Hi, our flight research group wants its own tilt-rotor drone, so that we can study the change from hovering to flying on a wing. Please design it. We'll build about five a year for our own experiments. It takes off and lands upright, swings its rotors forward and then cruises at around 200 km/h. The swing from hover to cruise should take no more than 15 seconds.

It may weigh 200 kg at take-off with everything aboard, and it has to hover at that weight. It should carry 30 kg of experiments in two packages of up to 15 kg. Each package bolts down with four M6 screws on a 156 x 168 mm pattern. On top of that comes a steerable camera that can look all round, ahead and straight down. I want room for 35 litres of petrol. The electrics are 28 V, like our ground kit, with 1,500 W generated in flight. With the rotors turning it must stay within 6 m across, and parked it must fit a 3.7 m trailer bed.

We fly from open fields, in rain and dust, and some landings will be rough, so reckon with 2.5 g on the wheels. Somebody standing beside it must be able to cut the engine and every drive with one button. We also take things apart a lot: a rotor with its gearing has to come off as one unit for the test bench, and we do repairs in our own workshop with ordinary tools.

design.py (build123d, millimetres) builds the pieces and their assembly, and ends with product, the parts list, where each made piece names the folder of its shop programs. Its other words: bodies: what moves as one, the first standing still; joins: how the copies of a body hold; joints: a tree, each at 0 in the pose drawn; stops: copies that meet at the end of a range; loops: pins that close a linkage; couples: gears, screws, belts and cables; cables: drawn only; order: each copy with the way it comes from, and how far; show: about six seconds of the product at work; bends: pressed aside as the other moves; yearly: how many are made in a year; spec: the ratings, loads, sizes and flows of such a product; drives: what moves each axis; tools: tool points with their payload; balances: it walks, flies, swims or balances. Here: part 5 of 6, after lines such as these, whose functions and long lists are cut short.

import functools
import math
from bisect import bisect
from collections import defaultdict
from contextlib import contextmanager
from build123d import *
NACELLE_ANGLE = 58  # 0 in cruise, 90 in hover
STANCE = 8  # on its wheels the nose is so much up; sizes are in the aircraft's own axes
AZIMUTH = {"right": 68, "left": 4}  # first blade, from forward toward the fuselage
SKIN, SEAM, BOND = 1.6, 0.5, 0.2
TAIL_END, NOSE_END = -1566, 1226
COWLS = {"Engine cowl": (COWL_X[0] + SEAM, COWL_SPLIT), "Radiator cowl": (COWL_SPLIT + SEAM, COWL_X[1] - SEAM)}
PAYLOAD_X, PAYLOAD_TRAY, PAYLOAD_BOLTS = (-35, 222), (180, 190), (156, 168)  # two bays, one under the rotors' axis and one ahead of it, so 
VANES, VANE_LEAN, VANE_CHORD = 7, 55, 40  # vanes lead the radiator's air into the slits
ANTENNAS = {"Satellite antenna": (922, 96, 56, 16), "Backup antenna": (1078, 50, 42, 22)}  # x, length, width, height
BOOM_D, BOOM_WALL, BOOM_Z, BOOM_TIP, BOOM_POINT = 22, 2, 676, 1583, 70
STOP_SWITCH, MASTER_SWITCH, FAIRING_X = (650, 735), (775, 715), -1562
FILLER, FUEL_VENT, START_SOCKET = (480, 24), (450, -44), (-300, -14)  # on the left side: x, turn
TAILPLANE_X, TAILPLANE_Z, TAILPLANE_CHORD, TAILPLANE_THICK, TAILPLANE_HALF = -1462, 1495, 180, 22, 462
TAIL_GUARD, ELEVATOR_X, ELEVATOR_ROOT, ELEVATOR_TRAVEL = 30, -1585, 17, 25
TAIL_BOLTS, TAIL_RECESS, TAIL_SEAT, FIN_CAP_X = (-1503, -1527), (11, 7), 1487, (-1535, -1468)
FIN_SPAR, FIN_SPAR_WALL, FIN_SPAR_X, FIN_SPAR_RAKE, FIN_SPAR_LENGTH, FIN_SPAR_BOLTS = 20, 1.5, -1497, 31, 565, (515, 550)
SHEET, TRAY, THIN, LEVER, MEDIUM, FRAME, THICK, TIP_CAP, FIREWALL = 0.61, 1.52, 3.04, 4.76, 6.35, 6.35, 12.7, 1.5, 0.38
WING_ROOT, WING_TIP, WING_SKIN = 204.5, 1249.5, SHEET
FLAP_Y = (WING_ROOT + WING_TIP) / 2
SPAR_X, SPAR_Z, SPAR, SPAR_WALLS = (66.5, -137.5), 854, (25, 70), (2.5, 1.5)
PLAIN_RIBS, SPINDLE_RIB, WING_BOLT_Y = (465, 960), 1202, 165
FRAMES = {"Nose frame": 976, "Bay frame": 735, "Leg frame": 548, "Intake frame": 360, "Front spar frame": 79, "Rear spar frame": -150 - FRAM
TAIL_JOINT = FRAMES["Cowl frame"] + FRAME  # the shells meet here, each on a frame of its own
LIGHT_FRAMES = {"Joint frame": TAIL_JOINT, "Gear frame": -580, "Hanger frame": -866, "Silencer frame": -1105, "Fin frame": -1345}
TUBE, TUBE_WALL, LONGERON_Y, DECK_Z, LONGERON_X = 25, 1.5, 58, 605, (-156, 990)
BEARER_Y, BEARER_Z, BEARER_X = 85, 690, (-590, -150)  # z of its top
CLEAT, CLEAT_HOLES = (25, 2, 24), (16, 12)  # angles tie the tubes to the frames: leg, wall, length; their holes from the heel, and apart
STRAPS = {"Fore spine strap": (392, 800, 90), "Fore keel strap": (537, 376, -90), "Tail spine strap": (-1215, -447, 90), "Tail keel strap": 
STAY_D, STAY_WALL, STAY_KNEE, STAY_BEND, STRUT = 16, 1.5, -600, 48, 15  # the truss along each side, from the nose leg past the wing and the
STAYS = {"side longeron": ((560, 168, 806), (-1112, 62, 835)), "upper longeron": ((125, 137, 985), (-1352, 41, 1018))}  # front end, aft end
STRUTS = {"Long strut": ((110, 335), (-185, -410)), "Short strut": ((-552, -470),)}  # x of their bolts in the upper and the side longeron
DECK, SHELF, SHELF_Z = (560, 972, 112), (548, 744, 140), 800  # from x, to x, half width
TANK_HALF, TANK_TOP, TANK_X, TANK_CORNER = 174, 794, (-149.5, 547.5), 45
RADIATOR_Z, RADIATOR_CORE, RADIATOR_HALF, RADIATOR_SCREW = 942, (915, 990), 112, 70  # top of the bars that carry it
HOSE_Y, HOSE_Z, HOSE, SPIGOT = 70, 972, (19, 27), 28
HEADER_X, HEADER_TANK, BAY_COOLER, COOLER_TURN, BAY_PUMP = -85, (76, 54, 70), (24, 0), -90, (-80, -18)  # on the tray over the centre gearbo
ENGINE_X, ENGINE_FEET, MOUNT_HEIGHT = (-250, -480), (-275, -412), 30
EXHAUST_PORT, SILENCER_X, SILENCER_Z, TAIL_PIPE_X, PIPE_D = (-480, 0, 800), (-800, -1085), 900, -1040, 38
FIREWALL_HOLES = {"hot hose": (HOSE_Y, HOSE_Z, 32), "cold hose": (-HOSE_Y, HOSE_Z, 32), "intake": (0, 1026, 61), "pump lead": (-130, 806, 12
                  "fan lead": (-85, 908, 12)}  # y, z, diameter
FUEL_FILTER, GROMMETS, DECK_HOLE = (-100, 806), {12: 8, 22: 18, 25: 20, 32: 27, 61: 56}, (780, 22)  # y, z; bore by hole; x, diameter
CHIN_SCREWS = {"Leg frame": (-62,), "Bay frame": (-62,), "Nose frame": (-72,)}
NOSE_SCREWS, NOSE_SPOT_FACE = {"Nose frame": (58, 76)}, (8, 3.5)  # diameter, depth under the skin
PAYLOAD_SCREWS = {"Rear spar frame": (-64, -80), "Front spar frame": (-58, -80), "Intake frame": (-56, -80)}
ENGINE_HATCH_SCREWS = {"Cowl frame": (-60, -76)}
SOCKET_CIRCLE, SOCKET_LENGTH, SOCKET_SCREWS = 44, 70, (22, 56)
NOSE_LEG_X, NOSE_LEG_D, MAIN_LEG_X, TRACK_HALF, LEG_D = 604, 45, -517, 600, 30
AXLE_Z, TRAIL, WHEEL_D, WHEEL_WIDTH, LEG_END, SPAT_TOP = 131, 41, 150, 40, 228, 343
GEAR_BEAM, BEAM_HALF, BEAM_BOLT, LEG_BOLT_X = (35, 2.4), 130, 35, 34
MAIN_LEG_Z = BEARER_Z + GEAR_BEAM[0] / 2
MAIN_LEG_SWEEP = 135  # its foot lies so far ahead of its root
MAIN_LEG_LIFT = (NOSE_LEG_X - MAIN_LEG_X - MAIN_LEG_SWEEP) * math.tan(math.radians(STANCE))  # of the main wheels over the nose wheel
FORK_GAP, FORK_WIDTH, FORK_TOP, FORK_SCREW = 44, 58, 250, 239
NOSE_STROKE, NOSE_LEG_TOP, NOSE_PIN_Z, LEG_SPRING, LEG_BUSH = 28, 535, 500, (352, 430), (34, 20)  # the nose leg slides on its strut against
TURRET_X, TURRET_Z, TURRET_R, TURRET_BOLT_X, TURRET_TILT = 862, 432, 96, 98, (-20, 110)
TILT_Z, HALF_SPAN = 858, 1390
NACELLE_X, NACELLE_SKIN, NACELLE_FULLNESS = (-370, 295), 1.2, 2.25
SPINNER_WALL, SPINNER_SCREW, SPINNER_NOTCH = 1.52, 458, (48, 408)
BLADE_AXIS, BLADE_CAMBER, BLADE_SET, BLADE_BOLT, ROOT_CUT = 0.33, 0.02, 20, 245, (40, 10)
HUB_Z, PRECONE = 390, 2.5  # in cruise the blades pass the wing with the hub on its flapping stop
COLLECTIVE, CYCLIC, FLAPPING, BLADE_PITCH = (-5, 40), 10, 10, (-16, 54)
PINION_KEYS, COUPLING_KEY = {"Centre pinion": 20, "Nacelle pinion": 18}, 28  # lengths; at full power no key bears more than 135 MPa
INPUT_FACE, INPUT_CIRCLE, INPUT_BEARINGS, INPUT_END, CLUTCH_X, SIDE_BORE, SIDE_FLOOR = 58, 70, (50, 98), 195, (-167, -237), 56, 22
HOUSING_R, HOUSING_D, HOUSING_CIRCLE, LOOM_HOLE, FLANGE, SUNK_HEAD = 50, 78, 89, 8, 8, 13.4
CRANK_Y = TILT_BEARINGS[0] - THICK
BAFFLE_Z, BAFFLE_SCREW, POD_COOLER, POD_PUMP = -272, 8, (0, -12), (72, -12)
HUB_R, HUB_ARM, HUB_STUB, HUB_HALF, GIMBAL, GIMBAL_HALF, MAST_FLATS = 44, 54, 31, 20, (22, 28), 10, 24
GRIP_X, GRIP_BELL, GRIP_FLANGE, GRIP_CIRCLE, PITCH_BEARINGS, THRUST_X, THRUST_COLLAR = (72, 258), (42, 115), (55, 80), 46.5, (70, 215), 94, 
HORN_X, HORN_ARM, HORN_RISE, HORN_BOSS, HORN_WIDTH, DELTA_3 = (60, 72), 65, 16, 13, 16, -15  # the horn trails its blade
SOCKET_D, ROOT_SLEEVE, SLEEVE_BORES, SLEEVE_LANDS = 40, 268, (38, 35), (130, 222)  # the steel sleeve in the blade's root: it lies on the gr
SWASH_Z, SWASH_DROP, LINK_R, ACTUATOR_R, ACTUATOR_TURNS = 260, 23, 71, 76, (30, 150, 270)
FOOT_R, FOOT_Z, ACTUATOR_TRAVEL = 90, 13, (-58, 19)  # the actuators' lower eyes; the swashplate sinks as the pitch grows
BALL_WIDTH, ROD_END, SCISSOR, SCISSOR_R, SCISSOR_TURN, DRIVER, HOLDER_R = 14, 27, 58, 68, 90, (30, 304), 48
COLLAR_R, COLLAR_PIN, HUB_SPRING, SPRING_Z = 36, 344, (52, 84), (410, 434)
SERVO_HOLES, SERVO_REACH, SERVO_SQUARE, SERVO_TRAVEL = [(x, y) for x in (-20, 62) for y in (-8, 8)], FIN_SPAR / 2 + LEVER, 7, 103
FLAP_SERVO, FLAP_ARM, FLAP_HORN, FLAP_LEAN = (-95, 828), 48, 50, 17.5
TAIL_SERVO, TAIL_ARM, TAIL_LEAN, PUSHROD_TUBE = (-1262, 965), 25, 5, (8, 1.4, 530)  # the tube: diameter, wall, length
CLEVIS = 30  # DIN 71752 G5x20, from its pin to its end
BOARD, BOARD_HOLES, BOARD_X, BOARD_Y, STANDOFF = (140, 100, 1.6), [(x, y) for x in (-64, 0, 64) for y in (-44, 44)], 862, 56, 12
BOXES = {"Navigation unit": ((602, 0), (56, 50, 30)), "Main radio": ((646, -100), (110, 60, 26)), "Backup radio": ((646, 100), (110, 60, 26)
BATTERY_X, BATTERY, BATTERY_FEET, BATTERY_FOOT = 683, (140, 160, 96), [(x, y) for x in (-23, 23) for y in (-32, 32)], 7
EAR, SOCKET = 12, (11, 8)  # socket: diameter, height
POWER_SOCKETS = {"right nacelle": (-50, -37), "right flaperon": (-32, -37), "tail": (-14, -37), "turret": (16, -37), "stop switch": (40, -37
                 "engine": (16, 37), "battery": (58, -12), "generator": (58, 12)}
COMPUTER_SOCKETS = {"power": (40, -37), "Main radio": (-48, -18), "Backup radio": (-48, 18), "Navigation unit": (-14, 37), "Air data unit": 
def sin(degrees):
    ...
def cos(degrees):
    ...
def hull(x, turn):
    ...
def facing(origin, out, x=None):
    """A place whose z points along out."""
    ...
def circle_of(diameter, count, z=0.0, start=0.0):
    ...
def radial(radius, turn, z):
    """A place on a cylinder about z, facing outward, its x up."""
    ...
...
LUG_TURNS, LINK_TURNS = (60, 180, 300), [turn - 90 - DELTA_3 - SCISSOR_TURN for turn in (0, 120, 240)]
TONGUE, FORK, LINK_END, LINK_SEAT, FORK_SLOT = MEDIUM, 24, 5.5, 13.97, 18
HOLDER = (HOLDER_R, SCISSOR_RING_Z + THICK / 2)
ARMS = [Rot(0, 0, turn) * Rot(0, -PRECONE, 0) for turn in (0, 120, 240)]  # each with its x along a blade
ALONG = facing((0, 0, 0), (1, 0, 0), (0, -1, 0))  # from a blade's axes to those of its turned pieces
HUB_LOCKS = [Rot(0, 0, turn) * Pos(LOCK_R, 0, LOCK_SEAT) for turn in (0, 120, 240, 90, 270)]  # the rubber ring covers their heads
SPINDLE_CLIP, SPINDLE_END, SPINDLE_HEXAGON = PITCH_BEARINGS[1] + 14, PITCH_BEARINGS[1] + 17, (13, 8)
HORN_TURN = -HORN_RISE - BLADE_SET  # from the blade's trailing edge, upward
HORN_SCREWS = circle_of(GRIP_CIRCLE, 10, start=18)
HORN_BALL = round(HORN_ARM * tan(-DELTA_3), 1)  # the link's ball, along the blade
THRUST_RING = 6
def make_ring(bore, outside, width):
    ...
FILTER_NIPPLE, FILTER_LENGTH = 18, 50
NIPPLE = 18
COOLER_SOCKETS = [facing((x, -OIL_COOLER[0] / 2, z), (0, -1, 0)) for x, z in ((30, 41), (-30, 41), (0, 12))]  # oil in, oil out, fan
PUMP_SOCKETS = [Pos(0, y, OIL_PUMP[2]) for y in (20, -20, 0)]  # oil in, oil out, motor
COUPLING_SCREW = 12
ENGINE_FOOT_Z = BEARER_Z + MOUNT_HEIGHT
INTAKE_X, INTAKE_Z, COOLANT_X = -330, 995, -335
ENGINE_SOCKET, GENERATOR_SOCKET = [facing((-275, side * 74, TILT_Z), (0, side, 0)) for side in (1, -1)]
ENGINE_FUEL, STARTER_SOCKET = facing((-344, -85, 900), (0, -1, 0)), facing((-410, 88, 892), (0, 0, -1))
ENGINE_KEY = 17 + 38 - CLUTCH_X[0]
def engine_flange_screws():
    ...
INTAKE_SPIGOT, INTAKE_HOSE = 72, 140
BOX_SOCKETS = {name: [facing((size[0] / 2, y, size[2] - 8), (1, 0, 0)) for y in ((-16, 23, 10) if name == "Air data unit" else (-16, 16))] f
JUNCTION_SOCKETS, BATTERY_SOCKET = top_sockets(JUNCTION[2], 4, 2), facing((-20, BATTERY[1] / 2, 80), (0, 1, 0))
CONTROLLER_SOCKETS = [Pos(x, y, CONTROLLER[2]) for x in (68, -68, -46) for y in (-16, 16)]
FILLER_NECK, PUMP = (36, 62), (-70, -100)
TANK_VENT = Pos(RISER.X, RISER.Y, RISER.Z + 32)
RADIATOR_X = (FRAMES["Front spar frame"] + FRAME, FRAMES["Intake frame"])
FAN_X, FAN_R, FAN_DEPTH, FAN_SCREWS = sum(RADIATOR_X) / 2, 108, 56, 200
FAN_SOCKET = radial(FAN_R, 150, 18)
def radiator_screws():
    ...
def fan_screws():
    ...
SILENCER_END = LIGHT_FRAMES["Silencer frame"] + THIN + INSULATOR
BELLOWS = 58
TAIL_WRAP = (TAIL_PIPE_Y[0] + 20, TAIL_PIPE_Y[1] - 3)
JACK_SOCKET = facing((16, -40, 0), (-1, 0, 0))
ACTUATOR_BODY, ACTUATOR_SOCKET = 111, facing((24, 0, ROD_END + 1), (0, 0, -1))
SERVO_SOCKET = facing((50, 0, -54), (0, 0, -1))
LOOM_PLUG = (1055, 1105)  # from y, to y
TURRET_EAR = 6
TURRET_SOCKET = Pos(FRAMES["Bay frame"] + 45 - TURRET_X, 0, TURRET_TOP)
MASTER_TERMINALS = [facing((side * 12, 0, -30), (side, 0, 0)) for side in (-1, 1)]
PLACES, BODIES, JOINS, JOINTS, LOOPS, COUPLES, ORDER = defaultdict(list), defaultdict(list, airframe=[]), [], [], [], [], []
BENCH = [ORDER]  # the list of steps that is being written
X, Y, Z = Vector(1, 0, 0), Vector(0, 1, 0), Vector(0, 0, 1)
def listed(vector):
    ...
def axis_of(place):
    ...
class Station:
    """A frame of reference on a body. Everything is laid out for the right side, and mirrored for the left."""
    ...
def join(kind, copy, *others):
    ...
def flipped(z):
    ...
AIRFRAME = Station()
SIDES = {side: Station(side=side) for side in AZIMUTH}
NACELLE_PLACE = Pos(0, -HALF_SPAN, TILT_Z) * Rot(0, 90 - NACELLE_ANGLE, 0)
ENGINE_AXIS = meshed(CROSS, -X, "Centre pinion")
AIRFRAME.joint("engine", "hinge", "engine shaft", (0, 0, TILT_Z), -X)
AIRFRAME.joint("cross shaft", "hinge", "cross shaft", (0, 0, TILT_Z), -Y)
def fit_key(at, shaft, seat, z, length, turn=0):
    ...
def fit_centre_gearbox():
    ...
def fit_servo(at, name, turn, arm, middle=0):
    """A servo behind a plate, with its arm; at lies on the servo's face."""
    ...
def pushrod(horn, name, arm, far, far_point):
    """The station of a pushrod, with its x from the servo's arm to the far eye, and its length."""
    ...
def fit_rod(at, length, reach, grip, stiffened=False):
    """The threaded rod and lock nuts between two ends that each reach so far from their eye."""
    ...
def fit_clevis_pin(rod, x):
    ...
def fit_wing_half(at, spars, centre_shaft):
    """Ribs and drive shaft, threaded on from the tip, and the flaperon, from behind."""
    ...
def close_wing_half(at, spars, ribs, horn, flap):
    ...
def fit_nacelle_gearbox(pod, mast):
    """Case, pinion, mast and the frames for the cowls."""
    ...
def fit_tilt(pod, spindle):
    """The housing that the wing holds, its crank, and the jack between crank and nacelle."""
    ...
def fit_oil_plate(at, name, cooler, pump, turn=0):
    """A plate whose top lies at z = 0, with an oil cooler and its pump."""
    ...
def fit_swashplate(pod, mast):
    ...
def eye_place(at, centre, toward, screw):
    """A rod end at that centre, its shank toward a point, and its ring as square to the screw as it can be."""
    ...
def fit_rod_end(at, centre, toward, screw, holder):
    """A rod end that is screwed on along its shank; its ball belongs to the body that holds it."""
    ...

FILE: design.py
def fit_actuator(pod, k, turn):
    """Stands on a lug of the gear case; its upper eye waits for the swashplate."""
    ring = pod.name("fixed swash ring")
    out = Vector(cos(turn), sin(turn), 0)
    low, high = out * FOOT_R + Z * FOOT_Z, out * ACTUATOR_R + Z * (SWASH_Z - SWASH_DROP)
    foot, head = [facing(eye, high - low, Z.cross(out)) for eye in (low, high)]
    case = pod.joint(f"actuator {k} pivot", "ball", f"actuator {k}", low, range=[-6, 6])
    rod = case.joint(f"actuator {k} stroke", "slide", f"actuator {k} rod", low, high - low, range=list(ACTUATOR_TRAVEL))
    rod.loop(ring, high)
    with pod.group(f"actuator {k}", Z, [out * 3, Z * 460]):
        parts = case.unit([("Swash actuator", foot, case.body), ("Actuator rod", head, rod.body)], Z, 20)
        fit_rod_end(case, low, high, out, pod.body)
        fit_rod_end(rod, high, low, out, ring)
    pod.screws("Cap screw M5x25", [facing(low + out * BALL_WIDTH / 2, out)])
    drive(pod.name(f"actuator {k} stroke"), parts, 1000, 1500, 35)
    return case.at(foot)


def fit_scissor_pin(fork, x):
    fork.fit("Scissor pin", Pos(x, 0, 0), travel=20)
    fork.fit("Circlip 5", Pos(x, 0, -8.7), -Z, 4)


def fit_scissors(at, name, root, ring, drop):
    """Two links in at's XZ plane, from a tongue at root (radius, height) to the fork of a swash ring."""
    start, end = Vector(root[0], 0, root[1]), Vector(SCISSOR_R, 0, SWASH_Z - drop)
    span = end - start
    knee = (start + end) / 2 + Vector(span.Z, 0, -span.X).normalized() * math.copysign(math.sqrt(SCISSOR**2 - span.length**2 / 4), span.Z)
    upper = at.joint(f"{name} root", "hinge", f"{name} fork", start, Y).at(facing(start, Y, knee - start))
    lower = at.at(body=upper.body).joint(f"{name} knee", "hinge", f"{name} link", knee, Y).at(facing(knee, Y, end - knee))
    lower.loop(ring.body, (SCISSOR, 0, 0))
    with at.group(name, X, 30):
        link = lower.fit("Scissor link")
        outer, _ = lower.unit([("Link bearing", Pos(SCISSOR, 0, 0), lower.body), ("Link ball", Pos(SCISSOR, 0, 0), ring.body)], Z, 20)
        join("press", outer, link)
        upper.fit("Scissor fork", way=-X, travel=30)
        fit_scissor_pin(upper, SCISSOR)
    fit_scissor_pin(upper, 0)
    at.screws("Cap screw M5x35", [facing(end + Y * FORK / 2, Y)], ring.body)
    at.screws("Lock nut M5", [facing(end - Y * FORK / 2, -Y)], ring.body)


def fit_grip(hub, arm, k, turning):
    """A blade's grip on its spindle, and the link from its horn to the swashplate."""
    grip = hub.at(arm).joint(f"blade {k} pitch", "hinge", f"blade {k}", axis=X, range=list(BLADE_PITCH)).at(Rot(BLADE_SET, 0, 0))
    tube, fixed, (first, second) = grip.at(ALONG), hub.at(arm * ALONG), PITCH_BEARINGS
    with tube.group(f"grip {k}", Z, 70):
        sleeve = tube.fit("Blade grip")
        spindle = fixed.fit("Blade spindle", way=-Z, travel=180)
        tube.bearing("NA4903", Pos(0, 0, second), Z, (hub.body, spindle), (tube.body, sleeve))
        fixed.fit("Circlip 17", Pos(0, 0, SPINDLE_CLIP))
        with tube.group(f"thrust bearing {k}", -Z, 80):
            ring = tube.fit("Thrust ring", Pos(0, 0, THRUST_X - THRUST_RING))
            washer, _ = tube.unit([("Thrust housing washer", Pos(0, 0, THRUST_X), tube.body), ("Thrust shaft washer", Pos(0, 0, THRUST_X + 5), hub.body)], Z, 20)
            join("press", washer, ring)
        tube.bearing("NA4904", Pos(0, 0, first), -Z, (hub.body, spindle), (tube.body, sleeve))
        tube.fit("Pitch horn", Rot(0, 0, HORN_TURN), -Z)
        tube.screws("Cap screw M4x20", [place * flipped(HORN_X[0]) for place in HORN_SCREWS])

    turn = LINK_TURNS[k - 1]
    eye = tube.at(Rot(0, 0, HORN_TURN) * Pos(HORN_ARM, 0, HORN_BALL))
    out = Vector(cos(turn), sin(turn), 0)
    low, high = out * LINK_R, turning.local(eye, 0, 0, 0)
    along = turning.local(eye, 0, 0, 1) - high
    link = turning.joint(f"link {k}", "ball", f"pitch link {k}", low, range=[-14, 14])
    link.loop(grip.body, high)
    with link.group(f"pitch link {k}", along.cross(Z) - along * 0.2, 30):
        fit_rod(link.at(eye_place(link, low, high, out)), (high - low).length, ROD_END, 10)
        fit_rod_end(link, low, high, out, turning.body)
        fit_rod_end(link, high, low, along, grip.body)
    turning.screws("Cap screw M5x25", [facing(low + out * BALL_WIDTH / 2, out)])
    eye.screws("Cap screw M5x35", [Pos(0, 0, BALL_WIDTH / 2 + HORN_BOSS)])
    eye.screws("Lock nut M5", [flipped(-BALL_WIDTH / 2)], travel=[-Z * 8.5, -Y * 40])
    return grip


def fit_rotor_head(mast, tube, turning):
    collar = mast.fit("Stop collar", Rot(0, 0, SCISSOR_TURN), travel=170)
    mast.fit("Dowel 6x40", radial(-20, 0, COLLAR_PIN), travel=45, press=tube)
    fit_scissors(mast.at(Rot(0, 0, SCISSOR_TURN)), "drive scissors", DRIVER, turning, 0)
    ring = mast.at(Pos(0, 0, HUB_Z)).joint("gimbal roll", "hinge", "cardan ring", axis=X, range=[-FLAPPING, FLAPPING])
    hub = ring.joint("gimbal pitch", "hinge", "hub", axis=Y, range=[-FLAPPING, FLAPPING])
    with ring.group("cardan ring", Z, 100):
        cardan = ring.fit("Cardan ring")
        for turn in range(0, 360, 90):
            ring.fit("Bush 10x12x8", radial(GIMBAL[turn // 90 % 2] - 8, turn, 0), travel=15, press=cardan)
    mast.fit("Hard dowel 10x45", radial(-22.5, 0, HUB_Z), travel=50, press=tube)
    star = hub.fit("Rotor hub", travel=110)
    for turn in (90, 270):
        hub.fit("Gimbal pin", radial(0, turn, 0), travel=40, press=star)
    grips = [fit_grip(hub, arm, k, turning) for k, arm in enumerate(ARMS, 1)]
    hub.screws("Cap screw M4x35", HUB_LOCKS)
    spring = mast.fit("Hub spring", Pos(0, 0, SPRING_Z[0]), travel=70)
    mast.fit("Spinner support", travel=50, glue=spring)
    mast.fit("Thin nut M20", Pos(0, 0, SPRING_Z[1] + 4), travel=40)
    for name in ("gimbal roll", "gimbal pitch"):
        STOPS.extend({"joint": mast.name(name), "at": angle, "between": [star, collar]} for angle in (-FLAPPING, FLAPPING))
        next(joint for joint in JOINTS if joint["name"] == mast.name(name))["holds_by"] = [spring, star]
    BENDS.append([spring, star])
    return grips


STOPS, BENDS, DRIVES = [], [], []


def drive(joint, by, rated, peak, speed, **more):
    DRIVES.append({"joint": joint, "by": list(by), "rated": rated, "peak": peak, "speed": speed, **more})


def fit_nacelle(at):
    pod = at.at(NACELLE_PLACE).joint("tilt", "hinge", "nacelle", axis=Y, range=[NACELLE_ANGLE - 90, NACELLE_ANGLE])
    mast = pod.joint("rotor", "hinge", "mast").at(Rot(0, 0, AZIMUTH[at.side]))
    with at.group("nacelle", -Y, 160):
        tube, spindle, box = fit_nacelle_gearbox(pod, mast)
        housing, jack = fit_tilt(pod, spindle)
        with pod.group("baffle", -Z, 80):
            fit_oil_plate(pod.at(Pos(0, 0, BAFFLE_Z)), "Nacelle baffle", POD_COOLER, POD_PUMP)
        pod.screws("Cap screw M4x10", [place * Pos(0, 0, TRAY) for place in BAFFLE_SCREWS])
        actuators = [fit_actuator(pod, k, turn) for k, turn in enumerate(ACTUATOR_TURNS, 1)]
        fixed, turning = fit_swashplate(pod, mast)
        fit_scissors(pod.at(Rot(0, 0, SCISSOR_TURN)), "fixed scissors", HOLDER, fixed, SWASH_DROP)
        grips = fit_rotor_head(mast, tube, turning)
        fit_cowls(pod)
    up = housing.local(at, Z) - housing.local(at, 0, 0, 0)
    for sense in (1, -1):
        housing.screws("Cap screw M5x55", [place for place in circle_of(HOUSING_CIRCLE, 6, RIB_FACE + THICK) if place.position.dot(up) * sense > 0], travel=[Z * 110, up * sense * 120])
    return pod, mast, grips, housing, jack, actuators


def fit_cowls(pod):
    names = ["Nacelle cowl A", "Nacelle cowl B"][:: 1 if pod.side == "right" else -1]
    upper = pod.fit(names[0], COWL_SIDES[0], travel=170)
    pod.fit(f"{pod.side.capitalize()} lamp", POD, axis_of(POD * LAMP_HOLE), 10, glue=upper)
    cap_screws = [side * CAP_SCREW for side in COWL_SIDES]
    with pod.group("tail cap", X, 170):
        cap = pod.fit("Nacelle tail cap", POD)
        for place in cap_screws:
            pod.fit("Insert M4x6", place * Pos(0, 0, -NACELLE_SKIN - 0.5), travel=12, press=cap)  # pushed in cold, with epoxy on its knurl
    pod.fit(names[1], COWL_SIDES[1], travel=170)
    pod.screws("Button screw M3x10", [side * place for side in COWL_SIDES for place in pod_screws(POD_FRAMES)])
    pod.screws("Button screw M4x8", cap_screws)


def fit_blades(mast, grips):
    hand = mast.side.capitalize()
    for grip in grips:
        grip.fit("Root collar", ALONG, travel=190, glue=next(copy for copy in BODIES[grip.body] if copy.startswith("Blade grip")))
    for k, turn in enumerate((0, 120, 240), 1):
        notch = mast.at(Rot(0, 0, turn))
        with notch.group(f"skirt plate {k}", X, 190):
            plate = notch.fit("Skirt plate")
            for place in skirt_screws((0,)):
                notch.fit("Insert M3x5", place * Pos(0, 0, -SPINNER_WALL - 0.15), travel=12, press=plate)  # pushed in cold, with epoxy on its knurl
    for k, grip in enumerate(grips, 1):
        with grip.group(f"blade {k}", X, 160):
            core = grip.fit(f"{hand} blade")
            grip.fit(f"{hand} blade guard", way=Y, glue=core)
            grip.fit("Root sleeve", ALONG, -X, 170, glue=core)
        grip.screws("Shoulder screw 8x40", [Pos(BLADE_BOLT, 0, BOLT_SEAT)], travel=60)
        grip.screws("Lock nut M6", [Pos(BLADE_BOLT, 0, 0) * flipped(BOLT_SEAT - SOCKET_D)])
    mast.fit("Spinner", travel=140)
    mast.screws("Button screw M4x10", spinner_screws())
    mast.screws("Button screw M3x6", skirt_screws())


TRAY_TOP = Pos(0, 0, RADIATOR_Z + TRAY)
FAN_PLACE = Pos(FAN_X, 0, 0) * flipped(RADIATOR_CORE[0])
HEADER_ENDS = [HEADER_X + side * HEADER_TANK[0] / 2 for side in (-1, 1)]
HOSES = {"Radiator hose": (HOSE_Y, HEADER_ENDS[1], RADIATOR_X[0]), "Hot hose": (HOSE_Y, COOLANT_X, HEADER_ENDS[0]), "Cold hose": (-HOSE_Y, COOLANT_X, RADIATOR_X[0])}  # y, and the x of the two spigots' feet


def make_hose(name):
    _, aft, fore = HOSES[name]
    return make_ring(*HOSE, round(fore - aft) - 4)


def fit_hose(name, way):
    y, aft, fore = HOSES[name]
    return AIRFRAME.fit(name, facing((aft + 2, y, HOSE_Z), X), way, fore - aft)


def fit_clip(size, place, hose):
    """A worm-drive clip, which is opened to go round its hose."""
    clip = AIRFRAME.copy(f"Hose clip {size}", place)
    BENCH[-1].append({"put": [clip], "in_place": "opened"})
    join("clamp", clip, hose)


def fit_radiator():
    at = AIRFRAME
    with at.group("cooler tray", X, [(0, 0, 3), (260, 0, 0)]):
        tray = at.at(TRAY_TOP)
        fit_oil_plate(tray, "Cooler tray", BAY_COOLER, BAY_PUMP, COOLER_TURN)
        tray.fit("Header tank", Pos(HEADER_X, HOSE_Y))
        tray.screws("Button screw M4x8", [place * flipped(-TRAY) for place in HEADER_SCREWS])
    at.screws("Cap screw M3x10", [place * Pos(0, 0, TRAY) for place in TRAY_SCREWS])
    hose = fit_hose("Radiator hose", X)
    with at.group("radiator", X, 100):
        core = at.fit("Radiator")
        at.fit("Radiator fan", FAN_PLACE)
        at.screws("Cap screw M4x12", [place * Pos(0, 0, 4) for place in fan_screws()])
        flank = Pos(0, RADIATOR_HALF + SHEET / 2 + 0.05, 0)
        side = at.fit("Duct side", flank, Y, glue=core)
        inner = [at.fit(f"{name} duct wall", glue=[core, side]) for name in ("Rear", "Front")]
        inner += [at.fit("Louvre vane", vane_place(k), -Y, 250, glue=side) for k in range(VANES)]
        at.fit("Duct side", flank.inverse(), -Y, glue=[core, *inner])
    return hose


def fit_truss(at, frames):
    """Two longerons, pushed in from aft through the frames, and the struts that are bolted between them."""
    tubes = []
    for name, ((x, y, z), _) in reversed(STAYS.items()):
        seats = [copy for frame, copy in frames.items() if frame_place(frame)[0] < x]
        tubes.append(at.fit(f"{at.side.capitalize()} {name}", Pos(0, -y, z) * Rot(stay_roll(name), 0, 0), -X, x - STAY_KNEE, glue=seats))
    for name, pairs in STRUTS.items():
        for ends in map(strut_ends, pairs):
            strut = at.fit(name, facing(ends[0], Y, ends[1] - ends[0]), Z, 320)
            for end, tube, outward in zip(ends, tubes, (STRUT / 2, STRUT / 2 + STAY_D)):
                head = facing(end - Y * outward, -Y)
                at.sleeves(5, STRUT + STAY_D, [head * Pos(0, 0, -STRUT - STAY_D)], [tube, strut])
                at.screws("Cap screw M5x40", [head])
                at.screws("Lock nut M5", [head * flipped(-STRUT - STAY_D)], travel=[Y * 9.5, Z * 250] if end.Z > RADIATOR_Z else 9.5)
    return tubes


FILTER_PLACE = facing((FRAMES["Rear spar frame"] - FIREWALL, *FUEL_FILTER), -X, Y)


def fit_cleats(name, frame, tubes):
    """Each is screwed to the frame and bolted through its tube."""
    for side, tube in zip((1, -1), tubes):
        at = AIRFRAME.at(cleat_place(name, frame, side))
        at.sleeves(5, TUBE, [CLEAT_BOLT * Pos(0, 0, -CLEAT[1] - TUBE)], tube)
        at.fit("Cleat", way=X, travel=30)
        at.screws("Cap screw M4x8", CLEAT_SCREWS)
        at.screws("Cap screw M5x35", [CLEAT_BOLT])
        at.screws("Lock nut M5", [CLEAT_BOLT * flipped(-CLEAT[1] - TUBE)], travel=[Y * -12, Z * axis_of(at.place).Z * -500])


def fit_centre_fuselage(spars):
    """Frames, tank, radiator and everything ahead of them."""
    at, frames = AIRFRAME, {}
    frames["Rear spar frame"] = at.fit("Rear spar frame", way=-X, travel=300)
    frames["Front spar frame"] = at.fit("Front spar frame", way=X, travel=150)
    wall = at.fit("Firewall", way=-X, travel=300)
    for y, z, hole in FIREWALL_HOLES.values():
        at.grommet(hole, facing((FRAMES["Rear spar frame"] - FIREWALL, y, z), -X), wall)
    at.fit("Fuel filter", FILTER_PLACE, travel=30)
    at.fit("Thin nut M10", FILTER_PLACE * flipped(-FIREWALL), travel=20)
    for head, nut, way in ((FRAMES["Front spar frame"] + FRAME, SPAR_X[0] - SPAR[0] / 2, X), (FRAMES["Rear spar frame"] - FIREWALL, SPAR_X[1] + SPAR[0] / 2, -X)):
        at.screws("Cap screw M8x45", [facing((head, side * WING_BOLT_Y, SPAR_Z), way) for side in (1, -1)])
        at.screws("Lock nut M8", [facing((nut, side * WING_BOLT_Y, SPAR_Z), -way) for side in (1, -1)], travel=[way * -14, Z * 300])
    longerons = [at.fit("Longeron", Pos(0, side * LONGERON_Y, DECK_Z - TUBE / 2), X, 400, glue=list(frames.values())) for side in (1, -1)]
    for side, tube in zip((1, -1), longerons):
        for size, bolts in ((6, LEG_BOLTS), (5, TURRET_BOLTS)):
            at.sleeves(size, TUBE, [Pos(x, y, DECK_Z - TUBE) for x, y in bolts if y * side > 0], tube)
    for name in frames:
        fit_cleats("Longeron", name, longerons)
    for x in PAYLOAD_X:
        at.fit("Payload tray", Pos(x, 0, DECK_Z - TUBE), -Z, 120, glue=longerons)
        for u, y in TRAY_RIVETS:
            at.fit("Blind rivet 4x8", Pos(x + u, y, 0) * flipped(DECK_Z - TUBE - THIN), travel=14, stake=longerons[y < 0])
    hose = fit_radiator()
    for name in ("Intake frame", "Leg frame", "Bay frame"):
        frames[name] = at.fit(name, way=X, travel=LONGERON_X[1] + 20 - FRAMES[name], glue=longerons)
        fit_cleats("Longeron", name, longerons)
        if name == "Intake frame":
            at.fit("Fuel tank", way=X, travel=1200)
    for place in radiator_screws():
        at.screws("Cap screw M5x16", [place * Pos(0, 0, FRAME)], travel=[axis_of(place) * 22, Y * place.position.Y, Z * 200])
    with at.group("deck", X, 450):
        deck = at.fit("Deck", Pos(0, 0, DECK_Z))
        for x, y in BOARD_POSTS:
            at.fit("Standoff M3x12", Pos(x, y, DECK_Z), -Z, 16, press=deck)
        for x, y in TURRET_BOLTS:
            at.fit("Clinch nut M5", Pos(x, y, DECK_Z + THIN), travel=10, press=deck)
    at.grommet(DECK_HOLE[1], Pos(DECK_HOLE[0], 0, DECK_Z + THIN), deck)
    with at.group("nose leg", -Z, 60):
        leg = fit_nose_leg()
        at.fit("Leg plate", Pos(NOSE_LEG_X, 0, LEG_PLATE_Z))
        at.fit("Leg washer", Pos(NOSE_LEG_X, 0, LEG_PLATE_Z + THICK))
        at.screws("Cap screw M12x30", [Pos(NOSE_LEG_X, 0, LEG_PLATE_Z + THICK + LEVER)])
    top = DECK_Z + THIN
    at.screws("Cap screw M6x40", [Pos(x, y, top) for x, y in LEG_BOLTS])
    fit_turret()
    at.screws("Cap screw M5x40", [Pos(x, y, 0) * flipped(DECK_Z - TUBE - TURRET_EAR) for x, y in TURRET_BOLTS])
    for name, side in (("Flight computer", 1), ("Power board", -1)):
        at.fit(name, Pos(BOARD_X, side * BOARD_Y, DECK_Z + STANDOFF), travel=360)
    at.screws("Button screw M3x8", [Pos(x, y, DECK_Z + STANDOFF + BOARD[2]) for x, y in BOARD_POSTS])
    at.fit("Shelf", Pos(0, 0, SHELF_Z), X, 250, glue=[frames["Leg frame"], frames["Bay frame"]])
    for name, ((x, y), _) in BOXES.items():
        at.fit(name, Pos(x, y, SHELF_Z + THIN), travel=220)
        at.screws("Cap screw M3x6", [Pos(u, v, SHELF_Z + THIN + 3) for u, v in box_screws(name)])
    frames["Nose frame"] = at.fit("Nose frame", way=X, glue=longerons)
    boom = at.at(facing((FRAMES["Nose frame"] + FRAME, 0, BOOM_Z), X, Z))
    boom.fit("Boom socket")
    at.screws("Cap screw M4x12", [place * Pos(0, 0, 6) for place in socket_screws()])
    tube = boom.fit("Air data boom", Pos(0, 0, FLANGE), travel=80)  # set in sealant
    boom.screws("Set screw M5x8", [radial(BOOM_D / 2 + 8, 0, z) for z in SOCKET_SCREWS])
    boom.fit("Pitot tip", Pos(0, 0, BOOM_TIP - BOOM_POINT - BOOM_START + FLANGE), glue=tube)
    return frames, hose, leg


def fit_nose_leg():
    at, (floor, foot), (_, bush) = AIRFRAME.at(Pos(NOSE_LEG_X, 0, 0)), LEG_SPRING, LEG_BUSH
    leg = at.joint("nose strut", "slide", "nose leg", (0, 0, foot), range=[0, NOSE_STROKE])
    stroke, tube = JOINTS[-1], leg.fit("Nose leg")
    for z in (LOWER_BUSH, NOSE_LEG_TOP - bush):
        leg.fit("Bush 30x34x20", Pos(0, 0, z), travel=130, press=tube)
    spring = at.fit("Leg spring", Pos(0, 0, floor), travel=200)
    strut = at.fit("Nose strut", travel=120, glue=spring)
    pin = leg.fit("Dowel 8x45", radial(-NOSE_LEG_D / 2, 90, NOSE_PIN_Z), travel=50, press=tube)
    stroke["holds_by"] = [spring, tube]
    STOPS.extend({"joint": "nose strut", "at": end, "between": [copy, strut]} for end, copy in ((0, pin), (NOSE_STROKE, tube)))
    BENDS.append([spring, tube])
    return leg


def fit_turret():
    base = AIRFRAME.at(Pos(TURRET_X, 0, TURRET_Z))
    yoke = base.joint("turret pan", "hinge", "turret yoke")
    ball = yoke.joint("turret tilt", "hinge", "turret ball", axis=-Y, range=list(TURRET_TILT))
    parts = base.unit([("Turret base", Location(), base.body), ("Turret yoke", Location(), yoke.body), ("Turret ball", Rot(90, 0, 0), ball.body)], -Z, 120)
    drive("turret pan", parts[:2], 2, 4, 60)
    drive("turret tilt", parts[1:], 2, 4, 60)


def fit_engine_bay(frames, radiator_hose):
    at, shaft = AIRFRAME, Station(ENGINE_AXIS, body="engine shaft")
    bearers = [at.fit("Engine bearer", Pos(0, side * BEARER_Y, BEARER_Z - TUBE / 2), -X, glue=frames["Rear spar frame"]) for side in (1, -1)]
    for side, tube in zip((1, -1), bearers):
        for size, stations in ((5, [CONTROLLER_X]), (6, [MAIN_LEG_X]), (8, ENGINE_FEET)):
            at.sleeves(size, TUBE, [Pos(x, side * BEARER_Y, BEARER_Z - TUBE) for x in stations], tube)
    fit_cleats("Engine bearer", "Rear spar frame", bearers)
    at.fit("Engine controller", facing((CONTROLLER_X, 0, BEARER_Z), Z, Y))
    at.screws("Cap screw M5x35", [Pos(CONTROLLER_X, side * BEARER_Y, BEARER_Z + 3) for side in (1, -1)])
    at.screws("Lock nut M5", [Pos(CONTROLLER_X, side * BEARER_Y, 0) * flipped(BEARER_Z - TUBE) for side in (1, -1)])
    clutch = Pos(0, 0, -CLUTCH_X[0])
    shaft.fit("Clutch", clutch)
    shaft.screws("Set screw M5x8", [clutch * radial(17 / 2 - KEYS[17][2] + KEYS[17][1] + 8, 0, COUPLING_SCREW)])
    feet = [Pos(x, side * BEARER_Y, 0) for x in ENGINE_FEET for side in (1, -1)]
    hoses = [radiator_hose, fit_hose("Hot hose", -X), fit_hose("Cold hose", -X)]
    intake = facing((INTAKE_X + INTAKE_SPIGOT - 22, *FIREWALL_HOLES["intake"][:2]), X, Y)
    duct = at.fit("Intake hose", intake, -X)
    with at.group("engine", -X, 380):
        engine = at.unit([("Engine", Location(), at.body), ("Engine shaft", ENGINE_AXIS, shaft.body)], Z, 60)
        fit_key(shaft, 20, engine[1], ENGINE_KEY, COUPLING_KEY)
        for foot in feet:
            at.fit("Engine mount", foot * Pos(0, 0, BEARER_Z), -Z)
        at.screws("Cap screw M8x20", [foot * Pos(0, 0, ENGINE_FOOT_Z + 10) for foot in feet])
        can = at.fit("Air filter", Pos(INTAKE_X, 0, INTAKE_Z), clamp=engine[0])
    at.screws("Cap screw M8x35", [foot * flipped(BEARER_Z - TUBE) for foot in feet])
    drive("engine", engine, 54, 54, 7200 * 6)
    ends = [("Header tank-1", "Radiator-1"), (engine[0], "Header tank-1"), (engine[0], "Radiator-1")]
    for hose, (y, aft, fore), units in zip(hoses, HOSES.values(), ends):
        for x in (aft + 11, fore - 20):
            fit_clip(HOSE[1], facing((x, y, HOSE_Z), X, Z), hose)
        join("clamp", hose, *units)  # each clip squeezes the hose on its spigot, behind the bead
    fit_clip(56, intake * Pos(0, 0, 6), duct)
    join("clamp", duct, can)
    frames["Joint frame"] = at.fit("Joint frame", way=-X, travel=180, glue=bearers)
    frames["Cowl frame"] = at.fit("Cowl frame", way=-X, travel=180, glue=[*bearers, frames["Joint frame"]])
    at.screws("Rivet 4x9.4", [facing((FRAMES["Cowl frame"], y, z), -X) for y, z in joint_rivets()], travel=16)
    fit_cleats("Engine bearer", "Cowl frame", bearers)
    at.fit("Gear beam", Pos(MAIN_LEG_X, 0, MAIN_LEG_Z) * Rot(0, 0, 90), -X, 120, glue=bearers)
    frames["Gear frame"] = at.fit("Gear frame", way=-X, glue=bearers)
    at.fit("Engine keel", way=-Z, glue=[frames["Joint frame"], "Firewall-1"])

def fit_exhaust(frames, stays):
    at = AIRFRAME
    with at.group("exhaust", -X, 150):  # TIG welded
        header = at.fit("Exhaust pipe")
        at.fit("Exhaust flange", facing(EXHAUST_PORT, -X, Y), X, 20, weld=header)
        at.wrap("Header wrap", Location(), header)
    at.screws("Cap screw M6x16", [place * Pos(0, 0, THIN) for place in engine_flange_screws()])
    inlet = facing((SILENCER_X[0], 0, SILENCER_Z), -X, Y)
    bellows = at.fit("Exhaust bellows", inlet, travel=90, press=header)
    frames["Hanger frame"] = at.fit("Hanger frame", way=-X, travel=520, glue=stays)
    with at.group("silencer", -X, 580):  # joined by the bellows to the pipe, which moves with the engine and grows with heat
        silencer = at.fit("Silencer", inlet, press=bellows)
        pipe = at.fit("Tail pipe", facing((TAIL_PIPE_X, TAIL_PIPE_Y[0], SILENCER_Z), Y), weld=silencer)
        at.wrap("Tail pipe wrap", facing((TAIL_PIPE_X, TAIL_WRAP[0], SILENCER_Z), Y), pipe)
        at.fit("Pipe shroud", facing((TAIL_PIPE_X, SHROUD[2], SILENCER_Z), Y), travel=170, weld=silencer)
        at.wrap("Silencer band", facing((LIGHT_FRAMES["Hanger frame"] - 11, 0, SILENCER_Z), X), silencer)
    for size, z in ((PIPE_D + 5, 3 - BELLOWS), (56, 5)):
        fit_clip(size, inlet * Pos(0, 0, z), bellows)
    at.fit("Heat shield", facing((SHIELD_X[0], 0, SILENCER_Z), X, Y), -X, 520)


def fit_tail(frames, stays):
    at = AIRFRAME
    servo = at.at(facing((TAIL_SERVO[0], SERVO_REACH, TAIL_SERVO[1]), -Y, X))
    with at.group("tail frame", -X, 280):
        plate = at.fit("Servo plate", Pos(0, SERVO_REACH - LEVER / 2, 0))
        for name, way, tubes in (("Silencer frame", X, stays), ("Fin frame", -X, stays[::2])):
            frames[name] = at.fit(name, way=way, glue=[plate, *tubes])
        at.fit("Keel rail", way=-Z, glue=[frames["Silencer frame"], frames["Fin frame"]])
        horn, parts = fit_servo(servo, "elevator", TAIL_LEAN, "Elevator arm")
        servo.screws("Cap screw M4x12", [Pos(x, y, LEVER) for x, y in SERVO_HOLES])
        with at.group("fin spar", -Y, 40):  # TIG welded
            spar = at.fit("Fin spar", fin_spar_place())
            cap = at.fit("Fin cap", weld=spar)
            at.sleeves(5, FIN_SPAR, [fin_spar_place(s) * Pos(0, 0, -FIN_SPAR / 2) for s in FIN_SPAR_BOLTS], spar)
        at.screws("Cap screw M5x35", [fin_spar_place(s) * flipped(-FIN_SPAR / 2) for s in FIN_SPAR_BOLTS])
        at.screws("Lock nut M5", [fin_spar_place(s) * Pos(0, 0, SERVO_REACH) for s in FIN_SPAR_BOLTS])
    at.fit("Insulating washer", facing((SILENCER_END, 0, SILENCER_Z), -X), Y, 130)
    at.screws("Cap screw M8x20", [facing((LIGHT_FRAMES["Silencer frame"], 0, SILENCER_Z), -X)])

    plane, line = at.at(Pos(0, 0, TAILPLANE_Z)), Pos(ELEVATOR_X, 0, 0)
    hinge = plane.at(line)
    elevator = hinge.joint("elevator", "hinge", "elevator", axis=-Y, range=[-ELEVATOR_TRAVEL, ELEVATOR_TRAVEL])
    lever = elevator.at(facing((0, 0, 0), -Y, X) * Rot(0, 0, TAIL_LEAN))
    rod, length = pushrod(horn, "elevator", TAIL_ARM, lever, (TAIL_ARM, 0, 0))
    with rod.group("tailplane", X, 560):
        core = plane.fit("Tailplane")
        plane.fit("Tailplane guard", way=X, glue=core)
        at.sleeves(5, TAIL_SLEEVE, [Pos(x, 0, TAIL_SEAT) for x in TAIL_BOLTS], core)
        for side in (1, -1):
            hinge.fit("Elevator hinge", Pos(0, side * (HORN_SLOT[1] - THIN - 0.2) / 2, 0), glue=core)
        with at.group("elevator pushrod", -Z, 60):
            for place, way in fit_rod(rod, length, CLEVIS, 8, True):
                rod.fit("Clevis", place, way, 20)
            crank = lever.fit("Elevator horn", way=-X)
            fit_clevis_pin(rod, length)
        shaft = lever.fit("Elevator shaft", travel=140)
        lever.fit("Hard dowel 2x14", radial(-7, 90, 0), travel=20, press=crank)
        for side in SIDES.values():
            half = side.at(hinge.place, elevator.body)
            surface = half.fit("Elevator", Pos(0, -ELEVATOR_ROOT - ELEVATOR_HALF, 0), -Y, glue=shaft)
            half.fit("Dowel 4x20", facing((0, 17 - TAILPLANE_HALF, 0), -Y), travel=25, glue=surface)
            side.fit("Tailplane tip", Pos(0, -TAILPLANE_HALF - THIN / 2, TAILPLANE_Z), -Y, glue=core)
    plane.screws("Washer M5", [Pos(x, 0, TAIL_RECESS[1]) for x in TAIL_BOLTS])
    plane.screws("Cap screw M5x25", [Pos(x, 0, TAIL_RECESS[1] + 1) for x in TAIL_BOLTS])
    fit_clevis_pin(rod, 0)
    plane.fit("Horn fairing", glue=core)
    drive("elevator", parts, 5, 11, 150)
    return cap


SWITCH_SEAT = hull(STOP_SWITCH[0] - 11, 0).Y
MASTER_PLACE = facing((MASTER_SWITCH[0], hull(MASTER_SWITCH[0] + 12, 0).Y - SKIN - 1, MASTER_SWITCH[1]), Y, X)


def fit_skins(frames, fin_cap):
    at, fore = AIRFRAME, [frame for name, frame in frames.items() if frame_place(name)[0] >= TAIL_JOINT]
    aft = [frame for frame in frames.values() if frame not in fore]
    with at.group("left fuselage", Y, 260):
        left = at.fit("Left fuselage", glue=fore)
        straps = [at.fit(name, way=-Y, glue=left) for name in STRAPS if name.startswith("Fore")]
        x, z = STOP_SWITCH
        at.fit("Stop switch", facing((x, SWITCH_SEAT, z), Y), glue=left)  # each fitting is bedded in sealant and held by its own ring nut
        at.fit("Master switch", MASTER_PLACE, -Y, 30, glue=left)
        for name, seat in (("Vent outlet", VENT_SEAT), ("Start socket", START_SEAT)):
            at.fit(name, seat, glue=left)
    at.fit("Fuel filler", FILLER_SEAT, travel=80, glue=left)
    right = at.fit("Right fuselage", way=-Y, travel=260, glue=[*fore, left, *straps])
    with at.group("left tail shell", Y, 260):
        left = at.fit("Left tail shell", glue=[*aft, left])
        straps = [at.fit(name, way=-Y, glue=left) for name in STRAPS if name.startswith("Tail")]
    right = at.fit("Right tail shell", way=-Y, travel=260, glue=[*aft, left, right, *straps])
    half = at.fit("Left fin", way=Y, glue=[left, fin_cap])
    at.fit("Right fin", way=-Y, glue=[right, fin_cap, half])
    at.fit("Tail lamp", facing((TAIL_END - BOND / 2, 0, hull(TAIL_END, 0).Z), -X), glue=[left, right])
    for side in SIDES.values():
        fit_main_leg(side)


def fit_covers():
    """Each cover beds on liquid shim on its frames, which is not drawn."""
    at = AIRFRAME
    at.fit("Battery", Pos(BATTERY_X, 0, DECK_Z + THIN), travel=[(0, 0, 50), (210, 0, 0), (0, 0, 330)])  # through the nose, over the boards
    at.screws("Cap screw M5x10", [Pos(x, y, 0) * flipped(DECK_Z) for x, y in BATTERY_SCREWS])
    with at.group("nose cover", X, 640):
        halves = [at.fit("Left nose cover")]
        cap = at.fit("Nose cap", way=-Y, glue=halves)
        halves.append(at.fit("Right nose cover", way=-Y, glue=[*halves, cap]))
        for name in ANTENNAS:
            at.fit(name, glue=halves)
    at.screws("Button screw M3x8", skin_screws(NOSE_SCREWS, hull))
    for name, screws in (("Chin panel", skin_screws(CHIN_SCREWS, hull)), ("Payload hatch", skin_screws(PAYLOAD_SCREWS, hull)), ("Engine hatch", ENGINE_KEEL + skin_screws(ENGINE_HATCH_SCREWS, hull)), ("Tail hatch", TAIL_HATCH_SCREWS)):
        at.fit(name, way=-Z, travel=360)
        at.screws("Button screw M3x8", screws)
    for name in COWLS:
        at.fit(name, travel=350)
        at.screws("Button screw M3x8", cowl_screws(name))


def fit_main_leg(at):
    """Its bolts and nuts go in through the engine hatch."""
    at.fit(f"{at.side.capitalize()} main leg", Pos(MAIN_LEG_X, 0, 0) * Rot(0, 0, -90), -Y, 230)
    for y, name, bottom in ((BEAM_BOLT, "Cap screw M6x45", BEARER_Z), (BEARER_Y, "Cap screw M6x70", BEARER_Z - TUBE)):
        at.screws(name, [Pos(MAIN_LEG_X, -y, 0) * flipped(bottom)], travel=180)
        at.screws("Lock nut M6", [Pos(MAIN_LEG_X, -y, BEARER_Z + GEAR_BEAM[0])], travel=[(0, 0, 14), (-30, 0, 0), (0, y - 10, 0), (0, 0, -190)])


def fit_wheel(name, at):
    axle = facing((-TRAIL, 0, AXLE_Z), Y)
    wheel = at.joint(name, "hinge", name, axle.position, Y)
    with at.group(name, -Z, 130):
        at.fit("Wheel fork")
        tyre, _ = at.unit([("Wheel", axle, wheel.body), ("Wheel sleeve", axle, at.body)], -Z, 110)
        at.screws("Cap screw M8x70", [axle * Pos(0, 0, FORK_WIDTH / 2)])
        at.screws("Lock nut M8", [axle * flipped(-FORK_WIDTH / 2)])
        core = at.fit("Spat core")
        half = at.fit("Left spat", way=Y, glue=core)
        at.fit("Right spat", way=-Y, glue=[core, half])
    at.screws("Cap screw M6x55", [facing((0, FORK_WIDTH / 2, FORK_SCREW), Y)], travel=[Y * 115, Z * -250])
    floor = at.at(Pos(axle.position) * Rot(0, STANCE, 0) * Pos(0, 0, -AXLE_Z))
    floor.fit("Wheel stand", way=-Z)


def fit_aircraft():
    spar = Rot(0, 0, 90)
    spars = [AIRFRAME.fit("Front spar", Pos(SPAR_X[0], 0, SPAR_Z) * spar)]
    AIRFRAME.sleeves(6, SPAR[0], [Pos(0, 0, TILT_Z) * place for place in CASE_SCREWS], spars[0])
    centre_shaft = fit_centre_gearbox()
    spars.append(AIRFRAME.fit("Rear spar", Pos(SPAR_X[1], 0, SPAR_Z) * spar, -X, 100))
    for x, tube in zip(SPAR_X, spars):
        AIRFRAME.sleeves(8, SPAR[0], [facing((x - SPAR[0] / 2, side * WING_BOLT_Y, SPAR_Z), X) for side in (1, -1)], tube)
    nacelles = []
    for at in SIDES.values():
        ribs, horn, flap, servo = fit_wing_half(at, spars, centre_shaft)
        nacelles.append(fit_nacelle(at))
        close_wing_half(at, spars, ribs, horn, flap)
        drive(at.name("flaperon"), servo, 5, 11, 150)
    frames, hose, nose_leg = fit_centre_fuselage(spars)
    fit_engine_bay(frames, hose)
    stays = [tube for at in SIDES.values() for tube in fit_truss(at, frames)]
    fit_exhaust(frames, stays)
    fit_skins(frames, fit_tail(frames, stays))
    fit_covers()
    for pod, mast, grips, *_ in nacelles:
        fit_blades(mast, grips)
    fit_wheel("nose wheel", nose_leg)
    for name, y in (("right wheel", -TRACK_HALF), ("left wheel", TRACK_HALF)):
        fit_wheel(name, AIRFRAME.at(Pos(MAIN_LEG_X + MAIN_LEG_SWEEP, y, MAIN_LEG_LIFT)))
    return nacelles


NACELLES = fit_aircraft()


# ---------------------------------------------------------------- cables and hoses
# Rails:
#   GEN     generator 28 V 54 A, regulated in the engine controller; feeds the radiator's fan (12 A, fuse 15 A) and, through a 40 A fuse, +28V
#   +28V    GEN, and battery 25.6 V 20 Ah through the master switch with its 40 A breaker, joined on the power board; feeds the flight computer (fuse 5 A) and the relay's coil (2 A)
#   DRIVES  +28V through the relay, whose coil runs through the stop button: the button cuts every drive and the ignition
#   START   ground supply 28 V 200 A, from the socket in the left side straight to the starter's solenoid
#   +5V     1 A converter on the flight computer, for the navigation and air data units; +3V3 from it, for the controller
#   nacelle, 15 A each    by the plug in the wing's tip to the junction box, and from there to the tilt jack (4 A, with brake), three swash actuators (2 A), oil pump and oil cooler (1 A) and the position lamp
#   flaperon, 3 A each    servo
#   tail, 7.5 A           elevator servo, tail lamp, the centre gearbox's oil pump and oil cooler
#   turret, 5 A           pan and tilt servos and the cameras
#   engine, 7.5 A         engine controller, and from there ignition, starter solenoid, throttle servo, speed sensor, fuel pump and level sensor
#   flight computer       two radios (28 V, 3 A), navigation unit with its two antennas, air data unit with the boom's pitot and static hoses: a serial link each

CABLES = []


def cable(diameter, *stops, finish="black rubber"):
    """Stops are (station, point) or (station, point, direction); without a direction the cable runs from neighbour to neighbour."""
    points = [at.point(point) for at, point, *_ in stops]
    ways = [at.way(Vector(way[0])) if way else (points[k + 1] - points[k - 1]).normalized() for k, (at, _, *way) in enumerate(stops)]
    CABLES.append({"d": diameter, "finish": finish, "through": [[at.body, listed(point), listed(way)] for (at, *_), point, way in zip(stops, points, ways)]})


def leaves(at, socket, sense=1):
    return at, (socket * Pos(0, 0, SOCKET[1])).position, axis_of(socket) * sense


def enters(at, socket):
    return leaves(at, socket, -1)


def nipple(at, port, sense=1):
    """A hose leaves that oil nipple, or with sense -1 enters it."""
    return at, (port * Pos(0, 0, NIPPLE)).position, axis_of(port) * sense


def along(at, *points):
    """Stops on one station: x, y, z and, where it matters, a direction."""
    return [(at, point[:3], *point[3:]) for point in points]


def board_socket(name):
    side, (x, y) = (-1, POWER_SOCKETS[name]) if name in POWER_SOCKETS else (1, COMPUTER_SOCKETS[name])
    return Pos(BOARD_X + x, side * BOARD_Y + y, DECK_Z + STANDOFF + BOARD[2])


def trunk(name, y, z):
    """From the power board up, over the shelf and the tank, and over the front spar."""
    start = board_socket(name).position
    return [leaves(AIRFRAME, board_socket(name)), *along(AIRFRAME, (start.X, start.Y, 720, Z), ((start.X + 790) / 2 - 5, (start.Y + 0.6 * y) / 2, z - 40), (740, 0.6 * y, z, -X), (552, 0.55 * y, z + 10, -X), (450, 0.55 * y, z + 20, -X), (340, y, z + 25, -X), (84, y, z + 40, -X))]


def wire_nacelle(at, pod, housing, jack, actuators):
    sense = 1 if at.side == "left" else -1
    box = [facing((0, JUNCTION[3], POD_FRAMES[1]), -Z, Y) * place for place in JUNCTION_SOCKETS]

    def to_box(k):
        x, y, z = box[k].position
        return [(pod, (x, y, z - 22), Z), enters(pod, box[k])]

    inner, outer = [(at, (LOOM[0], -y, LOOM[1]), -Y) for y in LOOM_PLUG]
    cable(7, *trunk(at.name("nacelle"), sense * 120, 860), (at, (LOOM[0], -175, LOOM[1]), -Y), inner)
    cable(7, outer, *along(at, (LOOM[0], -WING_TIP, LOOM[1], -Y), (LOOM[0], CRANK_Y - HALF_SPAN, LOOM[1], -Y)),
          *along(pod, (0, 78, 72), (-52, 86, 82), (-100, 66, 30), (-100, -20, -65, (0.2, -0.6, -1)), (-55, -52, -140)), *to_box(3))
    downs = [[(64, 56, -10), (58, 48, -70, -Z), (48, -20, -135)], [(-88, 26, 0), (-76, 36, -65, -Z), (-56, -50, -155)], [(26, -88, 0), (40, -82, -65, -Z), (42, -84, -112, -Z), (25, -86, -132, -X)]]
    for case, down, socket in zip(actuators, downs, (7, 2, 5)):
        cable(4, leaves(case, ACTUATOR_SOCKET), *along(pod, *down), *to_box(socket))
    cable(5, leaves(jack, JACK_SOCKET), *along(pod, (-58, 62, -250, -Y), (-64, -20, -200), (-30, -84, -150)), *to_box(1))
    lamp = POD * LAMP_HOLE
    cable(3, (pod, lamp.position, -axis_of(lamp)), *along(pod, (-42, -100, -36), (-38, -96, -75, -Z), (-30, -100, -125)), *to_box(0))
    cooler, pump = [[Pos(*place, BAFFLE_Z) * socket for socket in ports] for place, ports in ((POD_COOLER, COOLER_SOCKETS), (POD_PUMP, PUMP_SOCKETS))]
    cable(9, nipple(pod, SUMP_PORTS[0]), *along(pod, (86, -8, -64, -Z), (72, 8, -190, -Z)), enters(pod, pump[0]))
    cable(9, leaves(pod, pump[1]), *along(pod, (68, -56, -200, -Y), (48, -90, -212), (30, -86, -230)), enters(pod, cooler[0]))
    cable(9, leaves(pod, cooler[1]), *along(pod, (-22, -96, -205), (50, -86, -165), (102, -34, -64, Z), (116, -12, 8, Z)), nipple(pod, POT_PORTS[0], -1))
    cable(4, leaves(pod, pump[2]), *along(pod, (56, -34, -170)), *to_box(6))
    cable(3, leaves(pod, cooler[2]), *along(pod, (4, -102, -225), (7, -108, -170, Z)), *to_box(4))
    servo = facing((FLAP_SERVO[0], SERVO_REACH - FLAP_Y, FLAP_SERVO[1]), -Y, X)
    cable(5, *trunk(at.name("flaperon"), sense * 132, 860), *along(at, (-20, -140, 900), (-80, -205, 862, -Y), (-72, -PLAIN_RIBS[0], 852, -Y)), enters(at, servo * SERVO_SOCKET))


def through_firewall(name, sense=-1, shift=0):
    y, z, _ = FIREWALL_HOLES[name]
    return [(AIRFRAME, (FRAMES["Rear spar frame"] - sense * dx, y + shift, z), X * sense) for dx in (14, -6)]


def wire_fuselage():
    at = AIRFRAME
    controller = [facing((CONTROLLER_X, 0, BEARER_Z), Z, Y) * place for place in CONTROLLER_SOCKETS]
    boxes = {name: [Pos(*place, SHELF_Z + THIN) * socket for socket in BOX_SOCKETS[name]] for name, (place, _) in BOXES.items()}
    top = DECK_Z + THIN
    feed, load = [MASTER_PLACE * terminal for terminal in MASTER_TERMINALS]
    cable(8, leaves(at, Pos(BATTERY_X, 0, top) * BATTERY_SOCKET), (at, (700, 138, 705)), enters(at, feed), finish="red rubber")
    cable(8, leaves(at, load), *along(at, (865, 100, 718), (915, -10, 715), (BOARD_X + 58, -68, 670, -Z)), enters(at, board_socket("battery")), finish="red rubber")
    cable(10, *trunk("generator", 120, 872), *through_firewall("engine loom", shift=-4), (at, (-200, 96, 840), (0, -0.2, -1)), enters(at, controller[0]), finish="red rubber")
    cable(10, leaves(at, GENERATOR_SOCKET), *along(at, (-275, -118, 826, -Z), (-248, -76, 786)), enters(at, controller[5]), finish="red rubber")
    cable(14, (at, (START_SEAT * Pos(0, 0, -36)).position, -axis_of(START_SEAT)), *along(at, (-350, 122, 770), (-410, 88, 850, Z)), enters(at, STARTER_SOCKET), finish="red rubber")
    cable(7, leaves(at, controller[4]), *along(at, (-182, -76, 810), (-182, -85, 880, Z)), *through_firewall("fan lead", 1), (at, (84, -85, 902), X), enters(at, FAN_PLACE * FAN_SOCKET))
    cable(6, *trunk("engine", 132, 872), *through_firewall("engine loom", shift=5.5), (at, (-222, 112, 840), (0, -0.2, -1)), enters(at, controller[1]))
    cable(6, leaves(at, controller[3]), *along(at, (-240, -100, 790), (-244, -90, 900), (-244, 0, 944, Y), (-262, 110, 925), (-275, 116, 872, (0, -0.5, -1))), enters(at, ENGINE_SOCKET))
    pump = Vector(*PUMP, TANK_TOP)
    inlet, outlet = [(at, (FILTER_PLACE * Pos(0, 0, z)).position, -X) for z in (-FILTER_NIPPLE, FILTER_LENGTH)]
    cable(4, leaves(at, controller[2]), *along(at, (-194, -92, 765), (-194, -124, 790)), *through_firewall("pump lead", 1), (at, pump + (-22, -18, 12), X), (at, pump + (-8, -18, 0), -Z))
    cable(8, (at, pump + (14, 0, 0), Z), (at, pump + (-12, 0, 24), -X), (at, pump + (-42, 0, 14)), inlet, finish="blue rubber")
    cable(8, outlet, *along(at, (-245, -128, 840), (-310, -136, 895), (-344, -112, 900, Y)), enters(at, ENGINE_FUEL), finish="blue rubber")
    vent, x = (VENT_SEAT * Pos(0, 0, -22)).position, FUEL_VENT[0]
    cable(9, leaves(at, TANK_VENT), *along(at, (x - 14, 120, 898, -X), (x - 55, 168, 850), (x - 62, 188, 790, -Z), (x - 66, 184, 640), (x - 66, 152, 594), (x - 36, 116, 586, X)), (at, vent, axis_of(VENT_SEAT)), finish="blue rubber")
    cap = at.at(facing((0, 0, TILT_Z), -Y, X))
    cooler, oil_pump = [[TRAY_TOP * Pos(*place) * socket for socket in ports] for place, ports in ((BAY_COOLER, [Rot(0, 0, COOLER_TURN) * socket for socket in COOLER_SOCKETS]), (BAY_PUMP, PUMP_SOCKETS))]
    cable(9, nipple(cap, OIL_PORTS[0]), *along(at, (-30, -102, 826), (-100, -76, 870), (-122, -20, 942, Z), (-104, 2, 1008, X)), enters(at, oil_pump[0]))
    cable(9, leaves(at, oil_pump[1]), *along(at, (-80, -10, 1022, Y), (-68, 26, 998)), enters(at, cooler[1]))
    cable(9, leaves(at, cooler[0]), *along(at, (-56, -62, 1000, -Y), (-52, -100, 960, -Z), (-42, -104, 875, -Z)), nipple(cap, OIL_PORTS[1], -1))
    cable(4, *trunk("turret", 0, 0)[:1], *along(at, (BOARD_X - 10, -70, 668), (800, -14, 672), (DECK_HOLE[0], 0, 630, -Z)), enters(at, Pos(TURRET_X, 0, TURRET_Z) * TURRET_SOCKET))
    servo = facing((TAIL_SERVO[0], SERVO_REACH, TAIL_SERVO[1]), -Y, X)
    aft = [*through_firewall("tail loom"), *along(at, (-440, -128, 945, -X), (-580, -112, 975, -X))]
    cable(5, *trunk("tail", -120, 872), *aft, *along(at, (-740, -30, 1030), (-865, 50, 985), (-1000, 80, 966), (-1105, 80, 960, -X), (-1175, 88, 962), (-1200, 94, 965, -X)), enters(at, servo * SERVO_SOCKET))
    cable(3, leaves(at, servo * SERVO_SOCKET), *along(at, (-1185, 78, 992), (-1147, 34, 990, -Y), (-1150, -14, 992), (-1200, -36, 1008, -X), (-1345, -14, 1018, -X), (-1480, 0, 1025), (TAIL_END + 8, 0, hull(TAIL_END, 0).Z, -X)))
    for socket, bend in ((oil_pump[2], (-84, -50, 1030, Y)), (cooler[2], (-52, -30, 956, Y))):
        cable(3, *trunk("tail", -132, 872), *along(at, (-20, -124, 925), (-70, -100, 985) if socket is oil_pump[2] else (-40, -76, 950), bend), enters(at, socket))
    cable(6, leaves(at, board_socket("computer")), (at, (board_socket("power").position.X, 0, 652), Y), enters(at, board_socket("power")))
    x, z = STOP_SWITCH
    cable(4, leaves(at, board_socket("stop switch")), *along(at, (BOARD_X + 30, -60, 700), (830, 70, 712), (740, 100, 725, -X), (675, 112, z, -X), (x, 135, z, Y), (x, SWITCH_SEAT - 30, z, Y)))
    for name, (x, y) in COMPUTER_SOCKETS.items():
        if name in BOXES:
            socket = boxes[name][0]
            end = socket.position
            detour = [(at, (end.X + 30, -42, 846), -X), (at, (end.X + 22, -24, 832))] if name == "Navigation unit" else []
            cable(4, leaves(at, board_socket(name)), *along(at, (BOARD_X + x, BOARD_Y + y, 740, Z), (745, -42 if detour else end.Y, end.Z + 8 * bool(detour), -X)), *detour[:1], enters(at, socket))
    for (x, *_), hole in zip(ANTENNAS.values(), ANTENNA_HOLES):
        cable(3, (at, hole.position, -axis_of(hole)), *along(at, (min(x - 30, 981), 20, min(hole.position.Z - 35, 800 if x > 981 else 860), -X), (745, 40, 850, -X), (668, 38, 842, -X)), enters(at, boxes["Navigation unit"][1]))
    for (height, diameter), start, socket in zip(BOOM_HOSES.values(), ([(BOOM_TIP - BOOM_POINT - 12, 0, BOOM_Z, -X)], []), boxes["Air data unit"][1:]):
        y = socket.position.Y
        cable(diameter, *along(at, *start, (BOOM_START, 0, BOOM_Z + height, -X), (FRAMES["Nose frame"] - 5, 0, BOOM_Z + height, -X), (880, y / 2, 770 + 2 * height), (770, y, 819, -X)), enters(at, socket), finish="clear")


for side, (pod, _, _, *parts) in zip(SIDES.values(), NACELLES):
    wire_nacelle(side, pod, *parts)
wire_fuselage()


# ---------------------------------------------------------------- pieces

WHITE, ORANGE, GREY, GOLD = "white paint", "#e8502a paint", "#45484c paint", "#e0b030 paint"
AL6061, AL7075, STEEL, STAINLESS = "aluminium 6061-T6", "aluminium 7075-T6", "alloy steel 42CrMo4", "stainless steel 304"
